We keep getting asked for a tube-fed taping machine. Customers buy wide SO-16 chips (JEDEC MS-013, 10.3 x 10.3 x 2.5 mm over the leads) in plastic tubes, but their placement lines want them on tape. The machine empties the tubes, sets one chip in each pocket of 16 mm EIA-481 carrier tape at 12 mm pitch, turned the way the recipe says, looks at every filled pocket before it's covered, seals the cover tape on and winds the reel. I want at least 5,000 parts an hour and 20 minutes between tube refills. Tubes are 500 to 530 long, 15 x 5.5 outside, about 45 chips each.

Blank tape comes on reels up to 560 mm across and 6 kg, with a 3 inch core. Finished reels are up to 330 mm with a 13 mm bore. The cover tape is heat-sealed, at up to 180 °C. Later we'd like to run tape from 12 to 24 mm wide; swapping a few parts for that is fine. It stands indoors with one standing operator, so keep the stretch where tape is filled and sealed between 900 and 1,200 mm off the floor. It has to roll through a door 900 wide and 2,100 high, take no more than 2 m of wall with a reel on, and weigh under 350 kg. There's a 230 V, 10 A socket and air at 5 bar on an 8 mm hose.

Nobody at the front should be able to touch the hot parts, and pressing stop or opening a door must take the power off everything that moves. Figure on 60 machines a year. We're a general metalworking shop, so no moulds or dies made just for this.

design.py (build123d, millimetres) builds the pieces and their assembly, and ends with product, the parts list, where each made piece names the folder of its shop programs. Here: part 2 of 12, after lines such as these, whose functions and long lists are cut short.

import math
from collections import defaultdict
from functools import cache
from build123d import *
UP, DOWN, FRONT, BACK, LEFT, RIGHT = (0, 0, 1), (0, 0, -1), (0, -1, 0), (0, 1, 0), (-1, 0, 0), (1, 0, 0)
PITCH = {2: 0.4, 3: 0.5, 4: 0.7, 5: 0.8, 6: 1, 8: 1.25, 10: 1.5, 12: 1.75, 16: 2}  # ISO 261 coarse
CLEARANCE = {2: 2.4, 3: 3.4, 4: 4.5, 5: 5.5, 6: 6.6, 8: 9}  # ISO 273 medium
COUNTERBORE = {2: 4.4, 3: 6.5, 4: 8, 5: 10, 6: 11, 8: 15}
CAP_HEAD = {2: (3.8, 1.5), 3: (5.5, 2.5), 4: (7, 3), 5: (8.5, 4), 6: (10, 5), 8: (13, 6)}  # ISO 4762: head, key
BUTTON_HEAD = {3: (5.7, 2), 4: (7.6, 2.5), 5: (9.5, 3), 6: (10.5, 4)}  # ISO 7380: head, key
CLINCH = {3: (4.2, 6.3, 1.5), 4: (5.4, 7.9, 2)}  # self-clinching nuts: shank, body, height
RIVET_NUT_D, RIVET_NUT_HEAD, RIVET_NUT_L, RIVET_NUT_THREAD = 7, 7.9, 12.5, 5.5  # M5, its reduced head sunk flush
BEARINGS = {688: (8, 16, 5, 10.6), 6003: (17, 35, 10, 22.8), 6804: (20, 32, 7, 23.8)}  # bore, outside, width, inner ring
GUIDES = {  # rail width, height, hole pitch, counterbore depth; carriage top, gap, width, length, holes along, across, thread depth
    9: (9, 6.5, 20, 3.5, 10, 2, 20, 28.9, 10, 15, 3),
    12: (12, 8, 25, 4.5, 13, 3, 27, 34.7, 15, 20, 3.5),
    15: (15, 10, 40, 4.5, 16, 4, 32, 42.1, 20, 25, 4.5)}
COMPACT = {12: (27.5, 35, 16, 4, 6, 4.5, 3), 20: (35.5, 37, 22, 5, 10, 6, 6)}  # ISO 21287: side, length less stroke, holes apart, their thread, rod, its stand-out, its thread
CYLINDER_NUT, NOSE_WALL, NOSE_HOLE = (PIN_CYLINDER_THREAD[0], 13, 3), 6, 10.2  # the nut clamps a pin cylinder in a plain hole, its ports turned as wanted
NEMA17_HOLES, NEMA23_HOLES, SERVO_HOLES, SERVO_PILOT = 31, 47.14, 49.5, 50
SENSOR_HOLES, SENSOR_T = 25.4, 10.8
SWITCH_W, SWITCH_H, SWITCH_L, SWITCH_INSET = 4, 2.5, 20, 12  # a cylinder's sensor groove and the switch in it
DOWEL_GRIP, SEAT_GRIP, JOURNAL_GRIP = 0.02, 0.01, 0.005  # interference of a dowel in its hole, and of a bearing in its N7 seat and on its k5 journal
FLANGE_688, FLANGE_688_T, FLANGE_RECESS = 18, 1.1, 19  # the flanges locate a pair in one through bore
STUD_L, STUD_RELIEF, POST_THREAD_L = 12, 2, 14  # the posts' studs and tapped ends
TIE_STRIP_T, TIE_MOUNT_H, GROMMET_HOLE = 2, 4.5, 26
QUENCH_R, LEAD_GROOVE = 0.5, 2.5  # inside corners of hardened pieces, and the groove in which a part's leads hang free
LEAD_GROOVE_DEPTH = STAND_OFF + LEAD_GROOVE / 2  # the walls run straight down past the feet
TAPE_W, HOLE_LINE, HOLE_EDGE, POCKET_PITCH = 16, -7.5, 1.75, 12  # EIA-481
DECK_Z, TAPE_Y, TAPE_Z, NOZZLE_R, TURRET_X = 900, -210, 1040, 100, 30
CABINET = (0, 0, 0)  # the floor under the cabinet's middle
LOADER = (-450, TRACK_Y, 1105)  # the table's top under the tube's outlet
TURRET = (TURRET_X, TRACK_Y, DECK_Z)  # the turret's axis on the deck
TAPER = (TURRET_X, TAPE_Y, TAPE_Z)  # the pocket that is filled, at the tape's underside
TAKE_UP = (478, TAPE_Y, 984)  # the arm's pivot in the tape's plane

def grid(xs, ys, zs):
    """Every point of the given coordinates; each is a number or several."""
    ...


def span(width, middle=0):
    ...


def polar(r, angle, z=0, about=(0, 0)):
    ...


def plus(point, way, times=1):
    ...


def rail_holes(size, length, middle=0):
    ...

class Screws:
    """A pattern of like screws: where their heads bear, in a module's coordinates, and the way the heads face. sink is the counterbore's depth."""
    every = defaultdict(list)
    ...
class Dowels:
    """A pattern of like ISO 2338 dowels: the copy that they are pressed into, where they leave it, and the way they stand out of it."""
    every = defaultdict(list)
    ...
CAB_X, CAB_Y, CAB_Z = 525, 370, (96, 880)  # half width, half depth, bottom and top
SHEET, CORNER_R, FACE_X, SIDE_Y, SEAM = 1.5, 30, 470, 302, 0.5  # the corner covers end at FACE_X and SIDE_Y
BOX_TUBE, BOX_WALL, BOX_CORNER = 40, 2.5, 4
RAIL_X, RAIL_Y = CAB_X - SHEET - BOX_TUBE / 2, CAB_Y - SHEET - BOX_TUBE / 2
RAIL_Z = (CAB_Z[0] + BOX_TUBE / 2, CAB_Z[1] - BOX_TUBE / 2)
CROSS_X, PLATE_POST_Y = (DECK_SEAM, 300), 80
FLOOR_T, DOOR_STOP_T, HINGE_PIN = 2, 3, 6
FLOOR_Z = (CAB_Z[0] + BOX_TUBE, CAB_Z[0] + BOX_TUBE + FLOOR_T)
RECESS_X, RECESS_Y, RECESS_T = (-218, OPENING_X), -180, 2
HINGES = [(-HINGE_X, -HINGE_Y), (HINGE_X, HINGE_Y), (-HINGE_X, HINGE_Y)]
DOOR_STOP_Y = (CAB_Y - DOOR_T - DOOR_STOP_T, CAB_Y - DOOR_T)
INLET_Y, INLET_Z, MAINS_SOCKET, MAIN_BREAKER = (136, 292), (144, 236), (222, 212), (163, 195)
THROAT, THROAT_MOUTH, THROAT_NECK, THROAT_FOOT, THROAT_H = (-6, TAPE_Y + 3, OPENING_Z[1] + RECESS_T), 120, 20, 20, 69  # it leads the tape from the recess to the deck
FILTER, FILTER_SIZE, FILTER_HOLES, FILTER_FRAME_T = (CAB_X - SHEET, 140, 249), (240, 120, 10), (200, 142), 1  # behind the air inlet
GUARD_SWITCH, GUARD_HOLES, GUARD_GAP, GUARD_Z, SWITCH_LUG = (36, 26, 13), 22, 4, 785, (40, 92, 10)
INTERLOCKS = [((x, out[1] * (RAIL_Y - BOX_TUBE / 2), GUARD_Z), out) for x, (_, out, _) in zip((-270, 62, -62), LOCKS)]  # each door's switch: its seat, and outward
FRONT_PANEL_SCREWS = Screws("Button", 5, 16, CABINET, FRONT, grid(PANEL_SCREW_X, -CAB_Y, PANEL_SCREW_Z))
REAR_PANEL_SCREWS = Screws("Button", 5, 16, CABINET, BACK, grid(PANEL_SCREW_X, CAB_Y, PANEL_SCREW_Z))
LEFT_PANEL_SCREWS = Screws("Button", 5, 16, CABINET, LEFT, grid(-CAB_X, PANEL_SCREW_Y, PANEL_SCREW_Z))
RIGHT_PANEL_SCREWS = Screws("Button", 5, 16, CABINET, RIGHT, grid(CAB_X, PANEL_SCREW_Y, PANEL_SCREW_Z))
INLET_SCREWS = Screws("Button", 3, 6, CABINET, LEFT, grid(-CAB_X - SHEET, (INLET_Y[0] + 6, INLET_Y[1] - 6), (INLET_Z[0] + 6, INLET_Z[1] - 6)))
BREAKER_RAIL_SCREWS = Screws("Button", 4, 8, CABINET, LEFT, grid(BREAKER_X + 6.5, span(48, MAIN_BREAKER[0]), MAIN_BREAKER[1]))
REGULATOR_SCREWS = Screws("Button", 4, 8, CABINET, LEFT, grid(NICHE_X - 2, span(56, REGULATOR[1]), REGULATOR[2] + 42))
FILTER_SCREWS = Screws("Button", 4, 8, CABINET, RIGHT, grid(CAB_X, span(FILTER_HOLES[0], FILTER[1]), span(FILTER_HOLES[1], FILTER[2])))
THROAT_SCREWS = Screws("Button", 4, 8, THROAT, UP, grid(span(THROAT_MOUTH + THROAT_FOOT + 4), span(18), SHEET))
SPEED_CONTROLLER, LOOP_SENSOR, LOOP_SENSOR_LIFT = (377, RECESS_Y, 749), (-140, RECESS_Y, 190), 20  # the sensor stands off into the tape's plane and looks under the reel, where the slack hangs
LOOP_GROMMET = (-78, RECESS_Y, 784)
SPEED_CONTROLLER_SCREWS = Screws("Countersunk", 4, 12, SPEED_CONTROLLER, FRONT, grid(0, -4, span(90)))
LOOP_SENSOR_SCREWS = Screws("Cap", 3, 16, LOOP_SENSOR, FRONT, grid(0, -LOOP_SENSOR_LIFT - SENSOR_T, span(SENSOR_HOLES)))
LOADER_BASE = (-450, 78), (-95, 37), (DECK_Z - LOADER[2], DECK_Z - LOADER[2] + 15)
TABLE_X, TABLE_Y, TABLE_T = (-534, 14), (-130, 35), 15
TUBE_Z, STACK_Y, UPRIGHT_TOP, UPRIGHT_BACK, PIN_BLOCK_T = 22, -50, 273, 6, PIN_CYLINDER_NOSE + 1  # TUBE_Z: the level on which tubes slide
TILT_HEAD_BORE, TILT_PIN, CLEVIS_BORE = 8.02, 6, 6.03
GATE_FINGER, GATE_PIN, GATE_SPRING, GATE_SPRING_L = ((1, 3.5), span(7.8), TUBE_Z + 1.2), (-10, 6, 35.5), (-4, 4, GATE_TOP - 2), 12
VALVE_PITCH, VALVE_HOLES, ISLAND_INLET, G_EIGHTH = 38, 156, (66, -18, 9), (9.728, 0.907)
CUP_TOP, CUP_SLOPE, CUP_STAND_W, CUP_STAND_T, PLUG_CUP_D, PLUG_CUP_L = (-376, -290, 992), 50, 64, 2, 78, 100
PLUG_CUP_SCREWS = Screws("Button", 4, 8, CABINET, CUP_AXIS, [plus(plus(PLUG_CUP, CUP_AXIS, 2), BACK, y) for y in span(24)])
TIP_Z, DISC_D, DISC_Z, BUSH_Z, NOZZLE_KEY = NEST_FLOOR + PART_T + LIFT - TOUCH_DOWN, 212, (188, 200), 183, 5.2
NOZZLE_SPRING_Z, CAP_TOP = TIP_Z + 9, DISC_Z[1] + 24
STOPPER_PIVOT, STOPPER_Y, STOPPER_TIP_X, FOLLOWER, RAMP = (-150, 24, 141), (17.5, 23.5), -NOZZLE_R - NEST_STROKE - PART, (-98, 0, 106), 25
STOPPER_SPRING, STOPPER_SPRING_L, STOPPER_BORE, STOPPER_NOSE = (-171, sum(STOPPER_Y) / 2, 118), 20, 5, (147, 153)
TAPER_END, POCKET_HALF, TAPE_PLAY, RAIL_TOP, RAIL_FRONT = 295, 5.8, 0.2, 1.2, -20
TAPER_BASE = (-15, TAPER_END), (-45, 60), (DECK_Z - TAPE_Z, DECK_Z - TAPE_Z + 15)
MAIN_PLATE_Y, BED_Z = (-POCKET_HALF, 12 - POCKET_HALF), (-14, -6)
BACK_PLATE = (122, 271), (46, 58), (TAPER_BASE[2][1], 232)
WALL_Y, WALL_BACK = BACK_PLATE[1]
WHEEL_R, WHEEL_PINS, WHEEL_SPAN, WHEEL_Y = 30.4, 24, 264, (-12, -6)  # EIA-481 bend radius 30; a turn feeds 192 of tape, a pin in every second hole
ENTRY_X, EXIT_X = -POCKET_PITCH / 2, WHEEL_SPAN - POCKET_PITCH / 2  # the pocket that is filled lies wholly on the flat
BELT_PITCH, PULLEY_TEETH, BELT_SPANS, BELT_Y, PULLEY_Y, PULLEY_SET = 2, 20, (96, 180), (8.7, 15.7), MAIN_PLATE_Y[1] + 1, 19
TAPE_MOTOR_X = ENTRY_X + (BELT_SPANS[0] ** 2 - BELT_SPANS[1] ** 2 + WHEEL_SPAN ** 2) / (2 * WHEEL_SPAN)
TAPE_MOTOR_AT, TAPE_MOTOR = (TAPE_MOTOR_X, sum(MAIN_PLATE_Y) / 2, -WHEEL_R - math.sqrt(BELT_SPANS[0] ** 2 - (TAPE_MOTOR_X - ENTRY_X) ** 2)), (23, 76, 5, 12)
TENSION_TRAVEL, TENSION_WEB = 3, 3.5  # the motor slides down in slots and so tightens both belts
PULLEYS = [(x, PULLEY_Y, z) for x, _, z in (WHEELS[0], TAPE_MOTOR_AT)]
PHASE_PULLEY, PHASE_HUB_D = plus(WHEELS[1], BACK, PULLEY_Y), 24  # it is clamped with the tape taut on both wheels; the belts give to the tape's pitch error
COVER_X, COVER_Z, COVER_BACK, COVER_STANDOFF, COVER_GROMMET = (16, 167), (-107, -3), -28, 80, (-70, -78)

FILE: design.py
COVER_POSTS, GUARD_POSTS, GUARD_STANDOFF = [(36, -POCKET_HALF, -55), (147, -POCKET_HALF, -55)], [(20, MAIN_PLATE_Y[1], -95), (108, MAIN_PLATE_Y[1], -26)], 25
BELT_GUARD_Z = (TAPER_BASE[2][1] + 1, BED_Z[0] - 1)
WIDTH_RANGE, WIDTH_SCREWS = (12 - TAPE_W, 24 - TAPE_W), grid((100, 245), 26, 1)
STRIPPER, STRIPPER_GUIDE = grid(50, (-15, -1), 10)  # the fork runs on its cylinder's rod and on a pin beside it
FORK_BUSH, FORK_LUG = (6.04, 8, 10), 11  # the bush's bore, outside and length
PRONG_TIP, PRONG_Z, PRONG_RAMP_L, FORK_Z = 6, 0.9, 2, (RAIL_TOP + 0.3, RAIL_TOP + 1.5)  # a ramp under each prong presses a proud part down
RAIL_LIP = 2  # the front rail rests by a lip on the face of the bed that carries the rear rail
TAPE_ROOM, KEEPER_T, KEEPER_WRAP, PIN_SLOT = 0.6, 1, 65, 2.5  # the keepers hold the tape on the wheels' pins
# Tooled for tape 16. Entry guide, stripper fork, seal shoe, rollers, cover guide and cover hub are change parts for each width of tape
ENTRY_GUIDE = (ENTRY_X - WHEEL_R - TAPE_ROOM, -8), (-19, 11), (TAPER_BASE[2][1] + 1, -66)
WHEEL_CHEEK, WHEEL_ROOM, WHEEL_GAP = ((220, TAPER_END), (RAIL_FRONT, -POCKET_HALF), (-108, RAIL_TOP)), 2 * WHEEL_R + 4.2, 16
EXIT_KEEPER, RAIL_LOW = ((229, TAPER_END), (RAIL_FRONT, -5), (RAIL_TOP, RAIL_TOP + 3)), -16
CAMERA_X, CAMERA_W, CAMERA_Z, LENS_Z, FOCUS, FOCUS_SCREW, LIGHT_Z = 7 * POCKET_PITCH, 29, (226, 264), 153, 10, (110, sum(BACK_PLATE[1]) / 2, 207), (28, 40)
SEAL_X, SEAL_LIFT, SEAL_STROKE, SEAL_CYLINDER_Z, SEAL_RAIL_L, SEAL_RAIL_Z, SEAL_CARRIAGE_Z = 177, 6, 10, 105, 60, 92, 97
HEATER_X, HEATER_Z, SEAL_ARM_Z, CARTRIDGE_Z = span(42, SEAL_X), (34, 60), (66, 74), 43
BLADE_Y = (6, 6.4)  # two seams on cover tape 13.3
KEYWAY_W, KEYWAY_DEPTH, TENON_W, TENON_H = 6, 2, 5.95, 1.2  # tenons centre the shoe on the heater, and that on the insulator
# The head rocks on two pins under its arm: it is brought down on both rails, and its two screws then lock it level
ROCKER_D, ROCKER_L, ROCKER_Z = 4, 12, SEAL_ARM_Z[0] - 0.5
ROCKERS = [grid(span(ROCKER_L, x), 0, ROCKER_Z) for x in span(22, SEAL_X)]
CARTRIDGE_END = (HEATER_X[1] + 3, 0, CARTRIDGE_Z)  # its unheated end stands out of the block
SEAL_SHELF_Z = SEAL_CYLINDER_Z + COMPACT[20][1] + SEAL_STROKE
PROBE, SEAL_SPRING, SEAL_SPRING_L = (HEATER_X[1], -5, 53), (SEAL_X, 29, 31), 38
HEATER_EAR, CUT_OUT, CUT_OUT_L = ((HEATER_X[1] - 8, HEATER_X[1]), 30), (HEATER_X[1], 21.5, 45), 14  # the ear carries the cut-out and the earth screw
LEAD_TIES = grid(250, (18, PROBE[1]), 54.5)  # under the lead bracket, which takes the flexing off the heater's and the probe's leads
HEAT_GUARD_X, HEAT_GUARD_Z = span(66, SEAL_X), (RAIL_TOP + 1, SEAL_ARM_Z[1])
ROLLER_D, ROLLER_W, ROLLER_GAP = 12, 13.4, TAPE_ROOM + 0.2  # the last two lay the cover tape down, and pass a spliced carrier of 0.4
ROLLERS = [(212, 182), (154, 182), (130, 196), (133, 57), *[(x, ROLLER_GAP + ROLLER_D / 2) for x in (136, 222)]]
SEAL_REGULATOR, SEAL_PORTS, SEAL_HOSE_X = (200, WALL_BACK, 209), (SEAL_CYLINDER_Z + 6, SEAL_SHELF_Z - 6), 214
EJECTOR, TIE_STRIPS, TIE_PITCH, TIE_HOLES = (175, WALL_BACK, 190), grid(192, WALL_BACK + 10, (-27, 80)), 12, 120
TIE_STRIP_SIZE = (TIE_HOLES + 10, 20, TIE_PITCH, 9, TIE_HOLES)  # length, width, pitch, windows, holes
COVER_REEL, COVER_ARM_FOOT, COVER_DISC_D, COVER_CORE_D, COVER_GAP = (337, 0, 185), (240, 0, 130), 230, 76, 13  # the knob clamps a core of 13.3 between the discs
ROLLER_SIZE, ROLLER_POST_SIZE = (5, ROLLER_D, ROLLER_W), (8, WALL_Y - ROLLER_W / 2 - 0.1, 5, 4)
COVER_GUIDE, GUIDE_SIZE, GUIDE_ENDS = (134, 0, 24), (8, 12, 18), (-22, ROLLER_W / 2 + 2)  # bore, root, flanges; it is slid along its post to track the cover tape
COVER_SENSOR = plus(plus(COVER_ARM_FOOT, BACK, WALL_BACK + 8), plus(COVER_REEL, COVER_ARM_FOOT, -1), 0.5)  # it warns when the cover tape runs low
COVER_WINDOWS, COVER_WINDOW_D, COVER_WINDOW_R = 3, 24, math.dist(COVER_SENSOR[::2], COVER_REEL[::2])  # the sensor sees the roll through windows in the rear disc
COVER_DISC_T, COVER_BOSS, COVER_THREAD, COVER_RELIEF = 2, 40, (24, 1.5), (21.7, COVER_GAP / 2 + 2, COVER_GAP / 2 + 5)  # the relief's diameter and ends
COVER_STUD, COVER_KNOB_DEPTHS, COVER_FELT_Z, COVER_FELT, CLUTCH_FELT = 8, (19, 23), -22, (6.2, 20, 2), (24, 40, 2)
HOLD_DOWN_T, HEAT_GUARD_T, CARTRIDGE_D, WHEEL_PIN_D, DRAG_SPRING_L = 1, 2, 6.5, 2, 16
SPRINGS = {  # outside, wire, active coils, free and fitted length
    "Nozzle": (5.6, 0.35, 5, 14, BUSH_Z - NOZZLE_SPRING_Z),
    "Gate": (4.8, 0.5, 9, 16, GATE_SPRING_L),  # 3 N, against the 0.15 N of a tube's parts
    "Stopper": (3.8, 0.4, 14, 24, STOPPER_SPRING_L),
    "Seal": (8, 1, 14, 50, SEAL_SPRING_L),  # 22 N: it lifts the hot shoe off the tape when the air fails
    "Drag": (8.4, 1, 6, 23, DRAG_SPRING_L)}  # 25 N on the felt: 1 to 2 N in the tape
HOLE_FIBRE, HOLE_FIBRE_D, HOLE_FIBRE_L = (196, HOLE_LINE, -0.5), 1.5, 18  # it looks up at the sprocket holes
BASE_DOWEL, BASE_DOWEL_L = 6, 16
BASE_DOWELS = {name: Dowels(BASE_DOWEL, BASE_DOWEL_L, f"{deck} deck-1", CABINET, UP, [(x + module[0], y + module[1], DECK_Z) for x, y in places]) for name, deck, module, places in (
    ("Loader", "Left", LOADER, ((0, -75), (0, 22))), ("Separator", "Left", TURRET, ((-188, -18), (-188, 18))), ("Taper", "Right", TAPER, ((60, 25), (230, 25))))}
SLACK_STAND, SLACK_SENSOR = ((322, 358), (-16, 24), (TAPER_BASE[2][0], -36)), (355, 0, -36)  # the sensor looks along under the taut tape, which sags through its beam
TAPER_BOLTS = Screws("Cap", 6, 20, TAPER, UP, grid((2, 279), (-35, 48), TAPER_BASE[2][1] - 7), 7)
MAIN_PLATE_SCREWS = Screws("Cap", 6, 20, TAPER, DOWN, grid((10, 135, 260), sum(MAIN_PLATE_Y) / 2, TAPER_BASE[2][0] + 7), 7)
BACK_PLATE_SCREWS = Screws("Cap", 6, 20, TAPER, DOWN, grid((140, 253), sum(BACK_PLATE[1]) / 2, TAPER_BASE[2][0] + 7), 7)
BED_SCREWS = Screws("Cap", 4, 12, TAPER, UP, grid((45, 120, 210), sum(MAIN_PLATE_Y) / 2, BED_Z[1] - 4.5), 4.5)
BED_BACK_SCREWS = Screws("Cap", 4, 20, TAPER, BACK, grid((150, 230), WALL_BACK, sum(BED_Z) / 2))
FRONT_RAIL_SCREWS = Screws("Cap", 4, 25, TAPER, FRONT, grid((32, 140, 224), RAIL_FRONT, sum(BED_Z) / 2))
TAPE_MOTOR_SCREWS = Screws("Cap", 4, 12, TAPER, FRONT, grid(span(NEMA23_HOLES, TAPE_MOTOR_X), TAPE_MOTOR_AT[1] - TAPE_MOTOR[2], span(NEMA23_HOLES, TAPE_MOTOR_AT[2])))
PULLEY_SCREWS = [Screws("Set", 4, 5, TAPER, DOWN, [plus(p, (0, PULLEY_SET, -8.5))], 1) for p in PULLEYS]
PHASE_SCREW = Screws("Cap", 3, 8, TAPER, RIGHT, [plus(PHASE_PULLEY, (2.5, PULLEY_SET, -8))], 10)
COVER_SCREWS = Screws("Button", 4, 8, TAPER, FRONT, [plus(p, FRONT, COVER_STANDOFF + SHEET) for p in COVER_POSTS])
GUARD_SCREWS = Screws("Button", 4, 8, TAPER, BACK, [plus(p, BACK, GUARD_STANDOFF + SHEET) for p in GUARD_POSTS])
END_COVER_SCREWS = Screws("Button", 4, 8, TAPER, RIGHT, grid(BACK_PLATE[0][1] + SHEET, sum(BACK_PLATE[1]) / 2, (-85, -35)))
HOLD_DOWN_SCREWS = Screws("Button", 3, 6, TAPER, UP, grid((107, 121), -15, RAIL_TOP + HOLD_DOWN_T))
ENTRY_GUIDE_SCREWS = Screws("Cap", 4, 16, TAPER, FRONT, grid(-13.5, ENTRY_GUIDE[1][0] + 4.5, span(28, sum(ENTRY_GUIDE[2]) / 2)), 4.5)
ENTRY_KEEPER_SCREWS = Screws("Button", 3, 6, TAPER, LEFT, grid(ENTRY_GUIDE[0][0] - KEEPER_T, -14.5, span(44, sum(ENTRY_GUIDE[2]) / 2)))
WHEEL_CHEEK_SCREWS = Screws("Cap", 5, 16, TAPER, FRONT, grid((238, 258), RAIL_FRONT + 6, -76), 6)
EXIT_KEEPER_SCREWS = Screws("Cap", 3, 8, TAPER, UP, grid(span(50, EXIT_X), -15, EXIT_KEEPER[2][1]))
STRIPPER_SCREWS = Screws("Cap", 3, 8, TAPER, FRONT, grid((50, 62), RAIL_FRONT - 4, -7))
CAMERA_SCREWS = Screws("Cap", 3, 16, TAPER, RIGHT, grid(FOCUS_SCREW[0], span(20), sum(CAMERA_Z) / 2))
LIGHT_ARM_SCREWS = Screws("Cap", 4, 16, TAPER, LEFT, grid(FOCUS_SCREW[0] + 4.5, FOCUS_SCREW[1], span(12, sum(LIGHT_Z) / 2)), 4.5)
LIGHT_SCREWS = Screws("Cap", 3, 16, TAPER, RIGHT, grid(BACK_PLATE[0][0] - 3, span(10), sum(LIGHT_Z) / 2), 3)
SEAL_SHELF_SCREWS = Screws("Cap", 5, 16, TAPER, BACK, grid(span(26, SEAL_X), WALL_BACK - 6, SEAL_SHELF_Z + 5), 6)
SEAL_CYLINDER_SCREWS = Screws("Cap", 5, 20, TAPER, UP, grid(span(22, SEAL_X), span(22), SEAL_SHELF_Z + 12))
SEAL_RAIL_SCREWS = Screws("Cap", 3, 8, TAPER, FRONT, grid(SEAL_X, WALL_Y - 3.5, rail_holes(12, SEAL_RAIL_L, SEAL_RAIL_Z)))
SEAL_ARM_SCREWS = Screws("Cap", 3, 8, TAPER, FRONT, grid(span(20, SEAL_X), WALL_Y - 18, span(15, SEAL_CARRIAGE_Z)), 3)
HEATER_SCREWS = Screws("Cap", 4, 20, TAPER, UP, [(SEAL_X + 15 * s, 7 * s, SEAL_ARM_Z[1]) for s in (-1, 1)])
SHOE_SCREWS = Screws("Cap", 3, 12, TAPER, DOWN, grid(span(28, SEAL_X), span(19.6), HEATER_Z[0] - 6))
CARTRIDGE_SCREW = Screws("Set", 4, 5, TAPER, BACK, [(SEAL_X, CARTRIDGE_D / 2 + 5, CARTRIDGE_Z)], 5)
HEATER_EARTH_SCREW = Screws("Button", 3, 6, TAPER, UP, [(sum(HEATER_EAR[0]) / 2, 24, HEATER_Z[1] + 0.8)])  # a ring terminal lies under its head
HEAT_GUARD_SCREWS = Screws("Button", 3, 6, TAPER, FRONT, grid((174, 187), RAIL_FRONT - HEAT_GUARD_T, -7))
LEAD_BRACKET_SCREWS = Screws("Button", 3, 6, TAPER, UP, grid((182, 192), 18, SEAL_ARM_Z[1] + SHEET))
SPRING_SEAT_SCREWS = Screws("Cap", 4, 20, TAPER, BACK, grid(span(14, SEAL_X), WALL_BACK, SEAL_SPRING[2] - 2))
EJECTOR_SCREWS = Screws("Cap", 4, 25, TAPER, BACK, grid(EJECTOR[0], WALL_BACK + 18, span(30, EJECTOR[2])))
COVER_ARM_SCREWS = Screws("Cap", 5, 16, TAPER, BACK, [plus(plus(COVER_ARM_FOOT, BACK, WALL_BACK + 8), plus(COVER_REEL, COVER_ARM_FOOT, -1), t) for t in (0, 0.2)])
COVER_DISC_SCREWS = Screws("Cap", 3, 8, plus(TAPER, COVER_REEL), BACK, [(x, COVER_GAP / 2 + 2, z) for x, z, _ in (polar(28, a) for a in (0, 120, 240))])
FORK_DOWEL = Dowels(TILT_PIN, 24, "Stripper bracket-1", TAPER, LEFT, [plus(STRIPPER_GUIDE, LEFT, NOSE_WALL)], 24 - NOSE_WALL)
COVER_GUIDE_SCREW = Screws("Set", 4, 5, TAPER, LEFT, [plus(COVER_GUIDE, (-GUIDE_SIZE[2] / 2, 14, 0))])
COVER_DRAG_SCREW = Screws("Cap", 3, 8, plus(TAPER, COVER_REEL), FRONT, [(0, -DRAG_SPRING_L - 0.8, 0)], 10)
TIE_STRIP_SCREWS = Screws("Button", 3, 6, TAPER, BACK, [p for x, y, z in TIE_STRIPS for p in grid(span(TIE_HOLES, x), y + TIE_STRIP_T, z)])
HOLE_FIBRE_SCREW = Screws("Set", 4, 5, TAPER, FRONT, [plus(HOLE_FIBRE, (0, -HOLE_FIBRE_D / 2 - 5, -9))], 7)
SLACK_BOLTS = Screws("Cap", 5, 20, TAPER, UP, grid(sum(SLACK_STAND[0]) / 2, (0, 16), SLACK_STAND[2][0] + 10))
SLACK_SENSOR_SCREWS = Screws("Cap", 3, 16, TAPER, UP, grid(SLACK_SENSOR[0], span(SENSOR_HOLES, SLACK_SENSOR[1]), SLACK_SENSOR[2] + SENSOR_T))

# Take-up; lengths along the winder run from the tape's middle toward the operator
BRACKET_Y, WINDER_ARM_Y, WINDER, WINDER_D, ARM_SWING, ARM_PIN_R = (48, 60), (60, 72), (206, 0, -17), 54, 45, 18
WINDER_BEARINGS, CLUTCH_Z, CLUTCH_SPRING_Z, ARBOR_FACE, ARBOR_END, REEL_KEY_R = (-38, -25), -16, 16, -10, 52, 8.6
WINDER_MOTOR_OFFSET, ARM_BUSH, ARM_STOP_PIN = 7, (9, 14, 9.5), 6
KEY_PIN, KEY_PIN_GRIP = 2, 0.008  # an m6 dowel in the smallest reamed hole
REEL_KEY_D, REEL_KEY_L = 1.4, 5  # EIA-481 key slot 1.5
DRAG_BORE, DRAG_POCKET, ARBOR_RECESS = 6, 9.5, 42  # a reel's hub turns on its axle, with the drag spring in a pocket
ARBOR_RING, ARBOR_GROOVE = (10, 2), span(2.8, 2)  # an O-ring, squeezed by a quarter in the reel's bore, keeps the reel on
WINDER_MOTOR_HOLES = [polar(15.5, a, 0, (-WINDER_MOTOR_OFFSET, 0)) for a in (60, 180, 300)]
TAKE_UP_FOOT = (-19, 20), (BRACKET_Y[1], BRACKET_Y[1] + 36), (DECK_Z - TAKE_UP[2], DECK_Z - TAKE_UP[2] + 15)
TAKE_UP_BOLTS = Screws("Cap", 6, 20, TAKE_UP, UP, grid(span(22), BRACKET_Y[1] + 25, TAKE_UP_FOOT[2][1] - 7), 7)
ARM_STOP_DOWEL = Dowels(ARM_STOP_PIN, 24, "Take-up arm-1", TAKE_UP, FRONT, [(0, WINDER_ARM_Y[0], -ARM_PIN_R)])
BRACKET_SCREWS = Screws("Cap", 6, 20, TAKE_UP, FRONT, grid(span(24), BRACKET_Y[0], sum(TAKE_UP_FOOT[2]) / 2))
WINDER_MOTOR_SCREWS = Screws("Cap", 3, 12, plus(TAKE_UP, WINDER), FRONT, [(x, WINDER_ARM_Y[0] + 4, z) for x, z, _ in WINDER_MOTOR_HOLES], 4)
WINDER_SCREWS = Screws("Cap", 4, 20, plus(TAKE_UP, WINDER), BACK, grid(8, WINDER_ARM_Y[1], span(39)))
CLUTCH_SCREW = Screws("Cap", 3, 8, plus(TAKE_UP, WINDER), FRONT, [(0, -CLUTCH_SPRING_Z - DRAG_SPRING_L - 0.8, 0)], 20)

# ---------------------------------------------------------------- Console
COLUMN, COLUMN_W, COLUMN_Z = (-42, 315), 60, (DECK_Z + 10, 1562)
COLUMN_X, COLUMN_Y, COLUMN_TOP = span(COLUMN_W, COLUMN[0]), span(COLUMN_W, COLUMN[1]), COLUMN_Z[1] + 4
TOWER_D, TOWER_KNUCKLE, TOWER_BASE, TOWER_LENS = 50, 41, (90, 148), 44
MONITOR, MONITOR_SIZE, VESA = (178, 240, 1505), (435, 265, 45), 75
VESA_Y = MONITOR[1] + MONITOR_SIZE[2], MONITOR[1] + MONITOR_SIZE[2] + 3
MONITOR_ARM_X, MONITOR_ARM_Y = (COLUMN_X[1], MONITOR[0] + 25), VESA_Y[1] + BOX_TUBE / 2
BOX_X, BOX_Y, BOX_Z, BOX_LIP = (-446, -92), (148, 283), (1254, 1440), 14
BOX_SEAT, BOX_ARM_Z, BOX_ARM_ROOT = (sum(BOX_X) / 2, sum(BOX_Y) / 2), (1228, 1244), (-100, COLUMN[1])
BOX_CABLES, COLUMN_CABLES, MONITOR_SOCKETS = (-135, BOX_Y[1], 1278), 1135, grid(310, VESA_Y[0], span(50, MONITOR[2]))
COLUMN_HOLES = (BOX_CABLES[2], COLUMN_CABLES, 1461)
BOX_DOUBLER = (200, 100, 4)  # it stiffens the box's floor over the arm
BUTTON_X, BUTTON_Z = (-196, -131), (1400, 1342, 1286)
TOUCH_PANEL, TOUCH_SIZE, TOUCH_CUT, TOUCH_SCREEN = (-329, BOX_Y[0], 1346), (196, 146), (184, 134), (174, 98)
THERMOSTAT, STOP_BUTTON, POWER_BUTTON = [(BUTTON_X[i], BOX_Y[0], BUTTON_Z[k]) for i, k in ((0, 0), (1, 0), (0, 1))]
PUSH_BUTTONS = [(BUTTON_X[i], BOX_Y[0], BUTTON_Z[k]) for i, k in ((1, 1), (0, 2), (1, 2))]
CONTROLLER_PLATE_T = 3
CONTROLLER_PLATE, CONTROLLER_CABLES = ((-166, -39), (COLUMN_Y[0] - CONTROLLER_PLATE_T, COLUMN_Y[0]), (1073, 1222)), (-58, COLUMN_Y[0] - CONTROLLER_PLATE_T, 1124)
CONTROLLERS, CONTROLLER_HOLES = grid((-144, -101), CONTROLLER_PLATE[1][0], 1148), 138
CONTROLLER_GLANDS, CONTROLLER_GLAND_L = (0, -26), 8  # their leads are fixed in glands, with no terminal outside the case
CONDUIT_THREAD, CONDUIT_BOSS_L = (32, 1.5), 12
CONDUIT_ENDS = [((COLUMN_X[1] + CONDUIT_BOSS_L, COLUMN[1], 990), RIGHT), ((250, COLUMN[1] - 10, DECK_Z), UP)]
COLUMN_BOLTS = Screws("Cap", 8, 25, CABINET, UP, grid(span(86, COLUMN[0]), span(76, COLUMN[1]), COLUMN_Z[0]))
TOWER_SCREWS = Screws("Cap", 4, 12, CABINET, UP, [(COLUMN[0] + 17 * s, COLUMN[1] + 22 * s, COLUMN_TOP + 5) for s in (-1, 1)])
MONITOR_SCREWS = Screws("Button", 4, 8, CABINET, BACK, grid(span(VESA, MONITOR[0]), VESA_Y[1], span(VESA, MONITOR[2])))
BOX_ARM_BOLTS = Screws("Cap", 8, 25, CABINET, UP, grid(BOX_ARM_ROOT[0], span(24, BOX_ARM_ROOT[1]), BOX_ARM_Z[1] - 9), 9)
BOX_SCREWS = Screws("Cap", 8, 25, CABINET, UP, [polar(26, a, BOX_Z[0] + SHEET + BOX_DOUBLER[2], BOX_SEAT) for a in (30, 150, 270)])
BOX_FACE_SCREWS = Screws("Button", 4, 8, CABINET, FRONT, grid((BOX_X[0] + 12, BOX_SEAT[0], BOX_X[1] - 12), BOX_Y[0], (BOX_Z[0] + 9, BOX_Z[1] - 9)))
CONTROLLER_PLATE_SCREWS = Screws("Button", 5, 16, CABINET, FRONT, grid(CONTROLLER_CABLES[0], CONTROLLER_PLATE[1][0], (1083, 1212)))
CONTROLLER_SCREWS = Screws("Button", 3, 6, CABINET, FRONT, [p for x, y, z in CONTROLLERS for p in grid(x, y - 2, span(CONTROLLER_HOLES, z))])

# ---------------------------------------------------------------- Electrics
PANEL_T = 2
PANEL_X, PANEL_Y, PANEL_Z = (-290, 480), PLATE_POST_Y + BOX_TUBE / 2 + PANEL_T, (200, 810)
PLATE_POST_L, PLATE_POST_Z, PLATE_POST_HOLES = CAB_Z[1] - BOX_TUBE - FLOOR_Z[1], (FLOOR_Z[1] + CAB_Z[1] - BOX_TUBE) / 2, (-245, -79, 266)
DUCT_W, DUCT_H, DUCT_Z, DUCT_X, DUCT_L = 30, 80, (215, 353, 600, 795), 75, 730
RISER, RISER_L = (DUCT_X + (DUCT_L + DUCT_W) / 2, (DUCT_Z[0] + DUCT_Z[-1]) / 2), DUCT_Z[-1] - DUCT_Z[0] + DUCT_W
DIN_X, DIN_L, DIN_HOLES, DIN_DEPTH, POWER_ROW, DRIVE_ROW, CONTROL_ROW = 145, 570, (-275, -40, 250), 7.5, 284, 480, 697.5
DUCT_SLOT, DUCT_PITCH, DUCT_SILL = 14, 25, 12
BREAKER = (35.6, 81, 68, 45, 44, 2)  # width, height, depth, height of the nose, depth of the shoulders, poles a side; a further number is their tiers
DIN_DEVICES = {  # sizes, places in the power row and in the control row
    "Branch breaker": ((17.8, *BREAKER[1:5], 1), (412.5, 387.5, 362.5), ()),
    "Contactor": ((45, 58, 73, 35, 50, 5), (300,), ()),
    "Terminal": ((49.6, 56, 58, 30, 52, 8, 3), (225, 175, 125, 75, 25), (312.5, -100)),  # mains in, servos, switched, permanent; 24 V for the drives and the controls; the safety circuit, without bridges
    "Earth terminal": ((31, 48, 42, 24, 36, 5), (-17.5,), ()),
    "Field terminal": ((6.2, 56, 58, 30, 52, 1, 3), (262.5, -37.5), ()),  # heater, dump valve
    "Power supply": ((40, 125, 113, 95, 100, 4), (), (400,)),
    "Drive fuse": ((8, 62, 58, 40, 36, 1), (), (354.1,)),
    "Control fuse": ((8, 62, 58, 40, 36, 1), (), (345.9,)),
    "Controller": ((110, 100, 75, 60, 55, 30, 2), (), (220,)),
    "Controller extension": ((70, 100, 75, 60, 55, 18, 3), (), (129.5,)),
    "Safety relay": ((22.5, 100, 115, 60, 85, 4, 2), (), (62.5, 37.5)),  # stop button, doors
    "Interface relay": ((6.2, 80, 70, 36, 52, 1, 3), (), (6.3, 0, -6.3)),  # lift brake, supply motor, take-up motor
    "Fibre amplifier": ((10, 70, 38, 50, 33, 0), (), (-44.9, -55.1)),  # sprocket hole, part
    "End stop": ((6, 44, 34, 30, 20, 0), (269, -44), (13, -64, -72, -128))}
DIN_PLACES = {name: [(x, row) for row, xs in zip((POWER_ROW, CONTROL_ROW), rows) for x in xs] for name, (_, *rows) in DIN_DEVICES.items()}
SERVO_DRIVES, SERVO_DRIVE, STEPPER_DRIVES, STEPPER_DRIVE = (410, 230), (40, 168, 170, 156), (130, 60, -10), (34, 118, 76, 110)  # width, height, depth, holes
DRIVE_SCREW_ROOM, EARTH_SHOULDER, LUG_T, TOOTHED_WASHER = 9, 3, 1, (6.4, 11, 0.7)
HEATER_RELAY, DECK_VALVES, EARTH_STUD = (325, DRIVE_ROW), (-190, DRIVE_ROW), (-162.5, POWER_ROW)
BOARD, BOARD_SIZE, BOARD_HOLES, BOARD_LIFT = (-212.5, CONTROL_ROW), (80, 50, 1.6), (72, 42), 10
BOARD_CORNER, BOARD_HOLE_D, BOARD_PLUGS = 2, 3.2, {"J1": (0, -19), "J2": (-21, -19), "J3": (21, -19)}
PLATE_HOLES = [(x, DRIVE_ROW) for x in (368, 180, 95, 25, -45)] + [(x, DRIVE_ROW + 72) for x in (-70, -226)] + [(DECK_VALVES[0] - ISLAND_INLET[0], DRIVE_ROW - 72)]
CABLE_BARS, CABLE_BAR_SIZE = grid(50, PLATE_POST_Y - BOX_TUBE / 2, (800, 750, 640, 540, 420)), (780, 40, 20, 37)  # length, width, pitch, windows
COMPUTER = (-410, -250), (-290, -10), (FLOOR_Z[1], 400)
AIR_DISTRIBUTOR, DISTRIBUTOR_HOLES, DISTRIBUTOR_PORTS = (-235, PANEL_Y - PANEL_T, 295), 54, ((-27, 6), (-9, 6), (9, 4), (27, 6))  # each outlet's place and hose
DISTRIBUTOR_INLET, GAUGE_PORT, AIR_SWITCH = 49, (7, -16, 9), (13, 10, 30)  # GAUGE_PORT lies on the ejector
DOOR_STRAPS = [((x - math.copysign(60, x), math.copysign(CAB_Y - SHEET, y), 250), (x - math.copysign(50, x), y - math.copysign(48, y), FLOOR_Z[1])) for x, y in HINGES]  # stud on the door, stud on the floor
PANEL_STRAPS = {host: (stud, inward, along, plus(plus((*stud[:2], FLOOR_Z[1]), inward, 56), along, -10)) for host, stud, inward, along in (  # each panel's stud, the way it faces, the way the strap bows, the stud on the floor
    ("Recess-1", (300, RECESS_Y + RECESS_T, 250), BACK, RIGHT), ("Left panel-1", (SHEET - CAB_X, 105, 250), RIGHT, FRONT),
    ("Right panel-1", (CAB_X - SHEET, 280, 250), LEFT, FRONT), ("Rear door stop-1", (0, DOOR_STOP_Y[0], 250), FRONT, RIGHT))}
EARTH_STUDS = [("Electrical plate-1", (EARTH_STUD[0], PANEL_Y, EARTH_STUD[1]), BACK), *[("Cabinet floor-1", (x, 240, FLOOR_Z[1]), UP) for x in (-440, -390)], ("Box shell-1", (-230, BOX_Y[1] - SHEET, 1330), FRONT),
               *[stud for door, (leaf, floor) in zip(("Front door-1", "Rear door-1", "Rear door-2"), DOOR_STRAPS) for stud in ((door, leaf, FRONT if leaf[1] > 0 else BACK), ("Cabinet floor-1", floor, UP))],
               ("Inlet plate-1", (-CAB_X, MAINS_SOCKET[0] + 3, INLET_Z[0] + 31), RIGHT),
               *[stud for host, (panel, inward, _, floor) in PANEL_STRAPS.items() for stud in ((host, panel, inward), ("Cabinet floor-1", floor, UP))],
               ("Column-1", (COLUMN_X[0], COLUMN[1], COLUMN_CABLES + 60), LEFT)]
TIE_MOUNTS = [(route, host, point, way) for host, way, routes in (  # what they stick to, the way they face, and their places along each route
    ("Take-up arm-1", BACK, {"arm": [plus(TAKE_UP, (60, WINDER_ARM_Y[1], -5))]}),
    ("Box shell-1", UP, {"box": [(BOX_CABLES[0], 245, BOX_Z[0] + SHEET)]}),
    ("Cabinet floor-1", UP, {route: grid(xs, y, FLOOR_Z[1]) for route, y, xs in (
        ("mains", 200, (-330, -205, -80, 45, 170)), ("fan", 170, (-330, -215, -100, 15)), ("dump valve", 130, (-330, -220, -110)), ("computer", 30, (-190, -90, 10)), ("speed floor", 35, (330, 210)))}),
    ("Left panel-1", RIGHT, {"fan wall": [(SHEET - CAB_X, 170, 490), (SHEET - CAB_X, 150, 350)]}),
    ("Recess-1", BACK, {"loop sensor": [plus(LOOP_GROMMET, (-60, RECESS_T, -30))]}),
    ("Recess-1", FRONT, {"loop lead": grid(RECESS_X[0] + 23, RECESS_Y, (320, 450, 580, 710))}),
    ("Recess-1", UP, {"tape motor": [(120, -215, THROAT[2])]}),
    ("Electrical plate-1", FRONT, {"speed": [(420, PANEL_Y - PANEL_T, 270)], "heater": [(262, PANEL_Y - PANEL_T, 250)]}),
    ("Cross rail-3", DOWN, {"front door": grid(CROSS_X[0], (-240, -60), CAB_Z[1] - BOX_TUBE), "rear doors": [(CROSS_X[0], 250, CAB_Z[1] - BOX_TUBE)]}),
    ("Cross rail-4", DOWN, {route: [(CROSS_X[1], y, CAB_Z[1] - BOX_TUBE)] for route, y in (("console", 260), ("taper sensors", -15))}),
    ("Side rail-4", LEFT, {"outfeed": [(RAIL_X - BOX_TUBE / 2, 0, RAIL_Z[1] - 5)]}),
    ("Right deck-1", DOWN, {"network": [(175, 150, CAB_Z[1])]}),
    ("Loader table-1", DOWN, {route: [plus(LOADER, (x, -112, -TABLE_T)) for x in xs] for route, *xs in (("Left stack", -460), ("Right stack", -40, -125, -275))}),
    ("Right upright-1", BACK, {"tube sensor": [plus(LOADER, (-11, STACK_Y + 18, 70))]}),
    ("Switch lug-3", FRONT, {"door switch": [plus(INTERLOCKS[2][0], (0, -SWITCH_LUG[2], 40))]}),
    ("Cross rail-4", LEFT, {"probe": grid(CROSS_X[1] - BOX_TUBE / 2, (0, 150), RAIL_Z[1] - 5)}),
    ("Loader base-1", UP, {route: [plus(LOADER, (*p, LOADER_BASE[2][1])) for p in places] for route, *places in (
        ("clamp", (-75, 8), (-160, 10), (-250, 24)), ("loader", (-110, -20), (20, 0)), ("loader air", (-130, -44), (58, -36)), ("shuttle", (-65, -62), (45, -78)))}),
    ("Left deck-1", UP, {"feeder": [(-212, 25, DECK_Z)], "part fibre": [(-185, -20, DECK_Z)], "track": [(-160, -20, DECK_Z)]}),
    ("Right deck-1", UP, {"nest air": [(-120, -20, DECK_Z)], "orienter": [(-52, -35, DECK_Z)], "jet": [(-26, -40, DECK_Z)]}),
    ("Monitor arm-1", UP, {"monitor": [(MONITOR_ARM_X[1] - 11, MONITOR_ARM_Y, MONITOR[2] - BOX_TUBE / 2 + BOX_WALL)]}),
    ("Back plate-1", BACK, {"light": [plus(TAPER, (150, WALL_BACK, 56))]}),
    ("Taper base-1", UP, {"hole fibre": [plus(TAPER, (255, -32, TAPER_BASE[2][1]))]})) for route, points in routes.items() for point in points]
DISTRIBUTOR_SCREWS = Screws("Cap", 4, 20, CABINET, FRONT, [plus(AIR_DISTRIBUTOR, (x, -16, -11)) for x in span(DISTRIBUTOR_HOLES)])

PANEL_SCREWS = Screws("Button", 5, 16, CABINET, BACK, grid(CROSS_X, PANEL_Y, [PLATE_POST_Z + z for z in PLATE_POST_HOLES]))
DIN_SCREWS = Screws("Button", 4, 8, CABINET, BACK, grid([DIN_X - x for x in DIN_HOLES], PANEL_Y + 1, (POWER_ROW, CONTROL_ROW)))
DUCT_SCREWS = Screws("Button", 4, 8, CABINET, BACK, grid(span(DUCT_L - 60, DUCT_X), PANEL_Y + 2, DUCT_Z) + grid(RISER[0], PANEL_Y + 2, span(RISER_L - 60, RISER[1])))
DRIVE_SCREWS = Screws("Button", 4, 8, CABINET, BACK, grid(SERVO_DRIVES, PANEL_Y + 4, span(SERVO_DRIVE[3], DRIVE_ROW)) + grid(STEPPER_DRIVES, PANEL_Y + 4, span(STEPPER_DRIVE[3], DRIVE_ROW)))
RELAY_SCREWS = Screws("Button", 4, 8, CABINET, BACK, grid(HEATER_RELAY[0], PANEL_Y + 4, span(47.6, DRIVE_ROW)))
DECK_VALVE_SCREWS = Screws("Cap", 4, 25, CABINET, BACK, grid(span(VALVE_HOLES, DECK_VALVES[0]), PANEL_Y + 18, DRIVE_ROW))
BOARD_SCREWS = Screws("Button", 3, 6, CABINET, BACK, grid(span(BOARD_HOLES[0], BOARD[0]), PANEL_Y + BOARD_LIFT + BOARD_SIZE[2], span(BOARD_HOLES[1], BOARD[1])))
COMPUTER_SCREWS = Screws("Button", 4, 8, CABINET, UP, [(x, y, FLOOR_Z[1] + 2) for x, ys in ((COMPUTER[0][0] - 14, (-250, -50)), (COMPUTER[0][1] + 14, (-90,))) for y in ys])
CLINCHED = {  # the sheet, its screws, and how far under their heads its nuts lie
    "Box shell-1": [(BOX_FACE_SCREWS, 2 * SHEET)], "Cabinet floor-1": [(COMPUTER_SCREWS, 2 + FLOOR_T)], "Filter frame-1": [(FILTER_SCREWS, SHEET + FILTER_FRAME_T)],
    "Left panel-1": [(INLET_SCREWS, 2 * SHEET)], "Breaker bracket-1": [(BREAKER_RAIL_SCREWS, 1 + RECESS_T)], "Niche-1": [(REGULATOR_SCREWS, 2 + RECESS_T)],
    "Recess-1": [(THROAT_SCREWS, SHEET + RECESS_T), (LOOP_SENSOR_SCREWS, SENSOR_T + LOOP_SENSOR_LIFT + RECESS_T)],
    "Electrical plate-1": [(s, foot + PANEL_T) for s, foot in (
        (RELAY_SCREWS, 4), (DIN_SCREWS, 1), (DUCT_SCREWS, 2), (DRIVE_SCREWS, 4), (DECK_VALVE_SCREWS, 18), (DISTRIBUTOR_SCREWS, 16), (BOARD_SCREWS, BOARD_SIZE[2] + BOARD_LIFT))]}
CLINCH_NUTS = {d: [(host, *nut) for host, patterns in CLINCHED.items() for s, stack in patterns if s.d == d for nut in s.nuts(stack)] for d in CLINCH}
RIVET_NUTS = [(host, p, s.out) for s, stack, hosts in (  # the tube, the nut's head and the way it faces
    *[(s, SHEET, [f"{rail} rail-{n}", f"{rail} rail-{n + 2}"] * 2) for s, rail, n in (
        (FRONT_PANEL_SCREWS, "Long", 1), (REAR_PANEL_SCREWS, "Long", 2), (LEFT_PANEL_SCREWS, "Side", 1), (RIGHT_PANEL_SCREWS, "Side", 2))],
    (PANEL_SCREWS, PANEL_T, [f"Plate post-{n}" for n in (1, 2) for _ in PLATE_POST_HOLES]), (CONTROLLER_PLATE_SCREWS, CONTROLLER_PLATE_T, ["Column-1"] * 2)) for host, (p, _) in zip(hosts, s.nuts(stack))]
PLAIN_NUTS = {"speed controller": SPEED_CONTROLLER_SCREWS.nuts(4 + RECESS_T), "plug cup": PLUG_CUP_SCREWS.nuts(2 + CUP_STAND_T), "tape motor": TAPE_MOTOR_SCREWS.nuts(TAPE_MOTOR[2] + TENSION_WEB),
              "stopper": [(plus(TURRET, (STOPPER_TIP_X, 0, STOPPER_NOSE[1])), UP)]}


# ---------------------------------------------------------------- Features
LOW, HIGH = (Align.CENTER, Align.CENTER, Align.MIN), (Align.CENTER, Align.CENTER, Align.MAX)
CUT = Mode.SUBTRACT


def at(point, way=UP, across=None):
    """A place whose z points along way and whose x points along across."""
    return Location(Plane(point, x_dir=across or (BACK if way[0] else RIGHT), z_dir=way))


def section_plane(along, level):
    return {"x": Plane.YZ.offset(level), "y": Plane.XZ.offset(-level), "z": Plane.XY.offset(level)}[along]


def push(sketch, along, ends, mode):
    extrude(sketch, amount=abs(ends[1] - ends[0]), dir={"x": RIGHT, "y": BACK, "z": UP}[along], mode=mode)


def prism(along, ends, corners, mode=Mode.ADD):
    """An outline in the other two axes, extruded between ends; a corner's third number is its radius."""
    with BuildSketch(section_plane(along, min(ends))) as outline:
        with BuildLine():
            Polyline(*[c[:2] for c in corners], close=True)
        make_face()
        for u, v, r in [c for c in corners if len(c) == 3]:
            fillet(outline.vertices().sort_by_distance((u, v, 0))[0], r)
    push(outline.sketch, along, ends, mode)


def block(xs, ys, zs, r=0, along="z", mode=Mode.ADD):
    """A block between three pairs of faces; r rounds the edges that run along one axis."""
    us, vs, ends = {"x": (ys, zs, xs), "y": (xs, zs, ys), "z": (xs, ys, zs)}[along]
    with BuildSketch(section_plane(along, min(ends))) as outline:
        with Locations((sum(us) / 2, sum(vs) / 2)):
            if r:
                RectangleRounded(abs(us[1] - us[0]), abs(vs[1] - vs[0]), r)
            else:
                Rectangle(abs(us[1] - us[0]), abs(vs[1] - vs[0]))
    push(outline.sketch, along, ends, mode)


def pocket(xs, ys, zs, r=0, along="z"):
    block(xs, ys, zs, r, along, CUT)


def slots(along, ends, width, *pairs, mode=CUT):
    """Round-ended slots, each from one centre to another."""
    with BuildSketch(section_plane(along, min(ends))) as outline:
        for p, q in pairs:
            with Locations(((p[0] + q[0]) / 2, (p[1] + q[1]) / 2)):
                SlotCenterToCenter(math.dist(p, q), width, rotation=math.degrees(math.atan2(q[1] - p[1], q[0] - p[0])))
    push(outline.sketch, along, ends, mode)


def boss(d, way, length, *starts, mode=Mode.ADD):
    with Locations(*[at(start, way) for start in starts]):
        Cylinder(d / 2, length, align=LOW, mode=mode)


def bore(d, way, length, *starts):
    boss(d, way, length, *starts, mode=CUT)


def hexagon(flats, zs, mode=Mode.ADD):
    with BuildSketch(Plane.XY.offset(min(zs))) as outline:
        RegularPolygon(flats / 2, 6, major_radius=False)
    push(outline.sketch, "z", zs, mode)


def turned(*profile, mode=Mode.ADD):
    """A closed profile of (diameter, z), revolved about z."""
    with BuildSketch(Plane.XZ) as half:
        with BuildLine():
            Polyline(*[(d / 2, z) for d, z in profile], close=True)
        make_face()
    revolve(half.sketch, Axis.Z, mode=mode)


def relief_d(thread):
    return round(thread - 1.5 * PITCH[thread], 1)


def stud_end(thread, tip, shoulder):
    """The profile of a threaded stud with its relief."""
    return [(0, tip), (thread - 1, tip), (thread, tip + 0.5), (thread, shoulder - STUD_RELIEF), (relief_d(thread), shoulder - STUD_RELIEF), (relief_d(thread), shoulder)]


def ring(inside, outside, zs, edge=0):
    rim = [(outside - 2 * edge, zs[0]), (outside, zs[0] + edge), (outside, zs[1] - edge), (outside - 2 * edge, zs[1])] if edge else [(outside, zs[0]), (outside, zs[1])]
    turned((inside, zs[0]), *rim, (inside, zs[1]))


def folded(along, ends, t, path, r=None):
    """Bent sheet: path runs along one face, the metal lies to its left; the inside radius is r, or one thickness."""
    r = r or t
    ways = [(Vector(*q) - Vector(*p)).normalized() for p, q in zip(path, path[1:])]
    near, far = [], []
    for k, p in enumerate(path):
        a, b = ways[max(k - 1, 0)], ways[min(k, len(ways) - 1)]
        shift, turn = Vector(-a.Y - b.Y, a.X + b.X) * (t / (1 + a.dot(b))), a.cross(b).Z
        radii = [(r + t,), (r,)] if turn > 1e-6 else [(r,), (r + t,)] if turn < -1e-6 else [(), ()]
        near.append((*p, *radii[0]))
        far.append((p[0] + shift.X, p[1] + shift.Y, *radii[1]))
    prism(along, ends, near + far[::-1])


def square_tube(side, wall, along, ends):
    for size, r, mode in ((side, BOX_CORNER, Mode.ADD), (side - 2 * wall, BOX_CORNER - wall, CUT)):
        block(*[ends if axis == along else span(size) for axis in "xyz"], r, along, mode)


def clear(*patterns, module=None):
    """Clearance holes for screws, with their counterbores or countersinks."""
    for s in patterns:
        with Locations(*[at(seat, s.out) for seat in s.seen_from(module)]):
            Cylinder(CLEARANCE[s.d] / 2, s.length, align=HIGH, mode=CUT)
            if s.sink:
                Cylinder(COUNTERBORE[s.d] / 2, s.sink, align=LOW, mode=CUT)
            if s.kind == "Countersunk":
                Cone(s.d / 2, 1.12 * s.d, 0.62 * s.d, align=HIGH, mode=CUT)


def tap(*patterns, module=None, past=None):
    """Tapped holes for screws: blind, with the core drilled deeper, or right through, so far past the screw's tip."""
    for s in patterns:
        depth = s.length + (past if past is not None else math.ceil(3 * PITCH[s.d]) / 2)
        with Locations(*[at(seat, s.out) for seat in s.seen_from(module)]):
            Cylinder(s.d / 2, depth, align=HIGH, mode=CUT)
            if past is None:
                Cylinder(round(s.d - PITCH[s.d], 1) / 2, depth + math.ceil(3 * PITCH[s.d]), align=HIGH, mode=CUT)


def clinch_holes(host):
    for d, nuts in CLINCH_NUTS.items():
        for point, way in [nut for into, *nut in nuts if into == host]:
            bore(CLINCH[d][0], plus(CABINET, way, -1), RECESS_T, point)


def lead_grooves(floor, top, *lines):
    """Round-bottomed grooves along the walls of a part's way."""
    axis = floor + LEAD_GROOVE / 2 - LEAD_GROOVE_DEPTH
    for p, q in lines:
        way = Vector(*q) - Vector(*p)
        with BuildSketch(Plane((*p, axis), x_dir=UP, z_dir=way)) as section:
            SlotCenterPoint((top - axis, 0), (0, 0), LEAD_GROOVE)
        extrude(section.sketch, amount=way.length, mode=CUT)


def dowel_holes(name, module):
    """A module's base slips over the two dowels that stand in the deck."""
    bore(BASE_DOWEL + DOWEL_GRIP, UP, BASE_DOWEL_L / 2 + 2, *[plus(p, module, -1) for p in BASE_DOWELS[name].seats])


def pressed(*patterns, module=None):
    for s in patterns:
        bore(s.d - DOWEL_GRIP, plus(CABINET, s.out, -1), s.sunk + 2, *s.seen_from(module))


def slipped(*patterns, module=None):
    for s in patterns:
        bore(s.d + DOWEL_GRIP, s.out, s.proud + 2, *s.seen_from(module))


def rivet_holes(out, *mouths):
    with Locations(*[at(mouth, out) for mouth in mouths]):
        CounterSinkHole(RIVET_NUT_D / 2, RIVET_NUT_HEAD / 2, BOX_WALL, 90)


def tapped(d, way, depth, *mouths):
    bore(d, way, depth, *mouths)
    bore(round(d - PITCH[d], 1), way, depth + math.ceil(3 * PITCH[d]), *mouths)


# ---------------------------------------------------------------- Standard parts
@cache
def make_screw(kind, d, length):
    tip = [(0, -length), (d - PITCH[d], -length), (d, PITCH[d] / 2 - length)]
    with BuildPart() as screw:
        if kind == "Cap":
            head, key = CAP_HEAD[d]
            turned(*tip, (d, 0), (head, 0), (head, 0.9 * d), (0.9 * head, d), (0, d))
            hexagon(key, (0.45 * d, d), CUT)
        elif kind == "Button":
            head, key = BUTTON_HEAD[d]
            turned(*tip, (d, 0), (head, 0), (head, 0.1 * d), (0.8 * head, 0.35 * d), (0.5 * head, 0.55 * d), (0, 0.55 * d))
            hexagon(key, (0.2 * d, d), CUT)
        elif kind == "Countersunk":
            turned(*tip, (d, -0.62 * d), (2.24 * d, 0), (0, 0))
            hexagon(BUTTON_HEAD[d][1], (-0.45 * d, 0), CUT)
        else:
            turned(*tip, (d, 0), (0, 0))
            hexagon(d / 2, (-0.45 * d, 0), CUT)
    return screw.part


def screws(kind, d, length):
    return [at(seat, out) * make_screw(kind, d, length) for seat, out in Screws.every[kind, d, length]]


def dowels(d, length):
    return [at(foot, out) * make_ring(0, d, length) for _, foot, out in Dowels.every[d, length]]


@cache
def make_nut(d, flats, height):
    with BuildPart() as nut:
        hexagon(flats, (0, height))
        turned((d, 0), (flats, 0), (1.2 * flats, 0.15 * height), (1.2 * flats, 0.85 * height), (flats, height), (d, height), mode=Mode.INTERSECT)
    return nut.part


@cache
def make_clinch_nut(d):
    shank, body, height = CLINCH[d]
    with BuildPart() as nut:
        turned((d, -0.9), (shank, -0.9), (shank, 0), (body, 0), (body, height), (d, height))
    return nut.part


@cache
def make_rivet_nut():
    sunk, neck = (RIVET_NUT_D - RIVET_NUT_HEAD) / 2, RIVET_NUT_THREAD - RIVET_NUT_L
    with BuildPart() as nut:  # drawn before its neck is folded behind the wall
        turned((5.6, 0), (RIVET_NUT_HEAD, 0), (RIVET_NUT_D, sunk), (RIVET_NUT_D, -RIVET_NUT_L), (5, -RIVET_NUT_L), (5, neck), (5.6, neck))
    return nut.part


@cache
def make_ring(inside, outside, height):
    """A washer, spacer, dowel or roller."""
    with BuildPart() as part:
        ring(inside, outside, (0, height))
    return part.part


def make_spring(name):
    outside, wire, _, _, fitted = SPRINGS[name]
    return make_ring(outside - 2 * wire, outside, fitted)


def make_inner_ring(number):
    inside, _, width, between = BEARINGS[number]
    return make_ring(inside, between, width)


def make_outer_ring(number):
    _, outside, width, between = BEARINGS[number]
    return make_ring(between + 0.2, outside, width)


@cache
def make_flanged_ring():
    _, outside, width, between = BEARINGS[688]
    with BuildPart() as outer:
        ring(between + 0.2, outside, (0, width))
        ring(outside, FLANGE_688, (0, FLANGE_688_T))
    return outer.part


def make_guide_rail(size, length):
    width, height, _, sink = GUIDES[size][:4]
    with BuildPart() as rail:
        block(span(length), span(width), (0, height))
        for y in span(width):
            pocket(span(length), span(1.6, y), (height - 3, height - 1.4))  # ball tracks
        bore(3.5, UP, height, *grid(rail_holes(size, length), 0, 0))
        bore(6, DOWN, sink, *grid(rail_holes(size, length), 0, height))
    return rail.part


@cache
def make_carriage(size):
    rail_w, rail_h, _, _, top, gap, width, length, along, across, deep = GUIDES[size]
    with BuildPart() as carriage:
        block(span(length - 10), span(width), (gap, top))
        block(span(length), span(width - 0.6), (gap, top - 0.4))  # end caps with wipers
        pocket(span(length), span(rail_w + 0.1), (0, rail_h + 0.05))
        bore(3, DOWN, deep, *grid(span(along), span(across), top))
    return carriage.part


def make_compact_cylinder(size, stroke):
    """The front face lies on z = 0, the ports face -y."""
    side, dead, holes, thread, rod, _, _ = COMPACT[size]
    length = dead + stroke
    with BuildPart() as body:
        block(span(side), span(side), (-length, 0), 3)
        for x in span(side):
            pocket(span(2 * SWITCH_H, x), span(SWITCH_W), (-length, 0))  # sensor grooves
        bore(thread, DOWN, 2 * thread, *grid(span(holes), span(holes), 0))
        bore(thread, UP, 2 * thread, *grid(span(holes), span(holes), -length))
        bore(5, BACK, 4.5, *grid(0, -side / 2, (-6, 6 - length)))
        bore(rod + 0.1, DOWN, 14, (0, 0, 0))
        bore(size, DOWN, stroke + 8, (0, 0, -14))
    return body.part
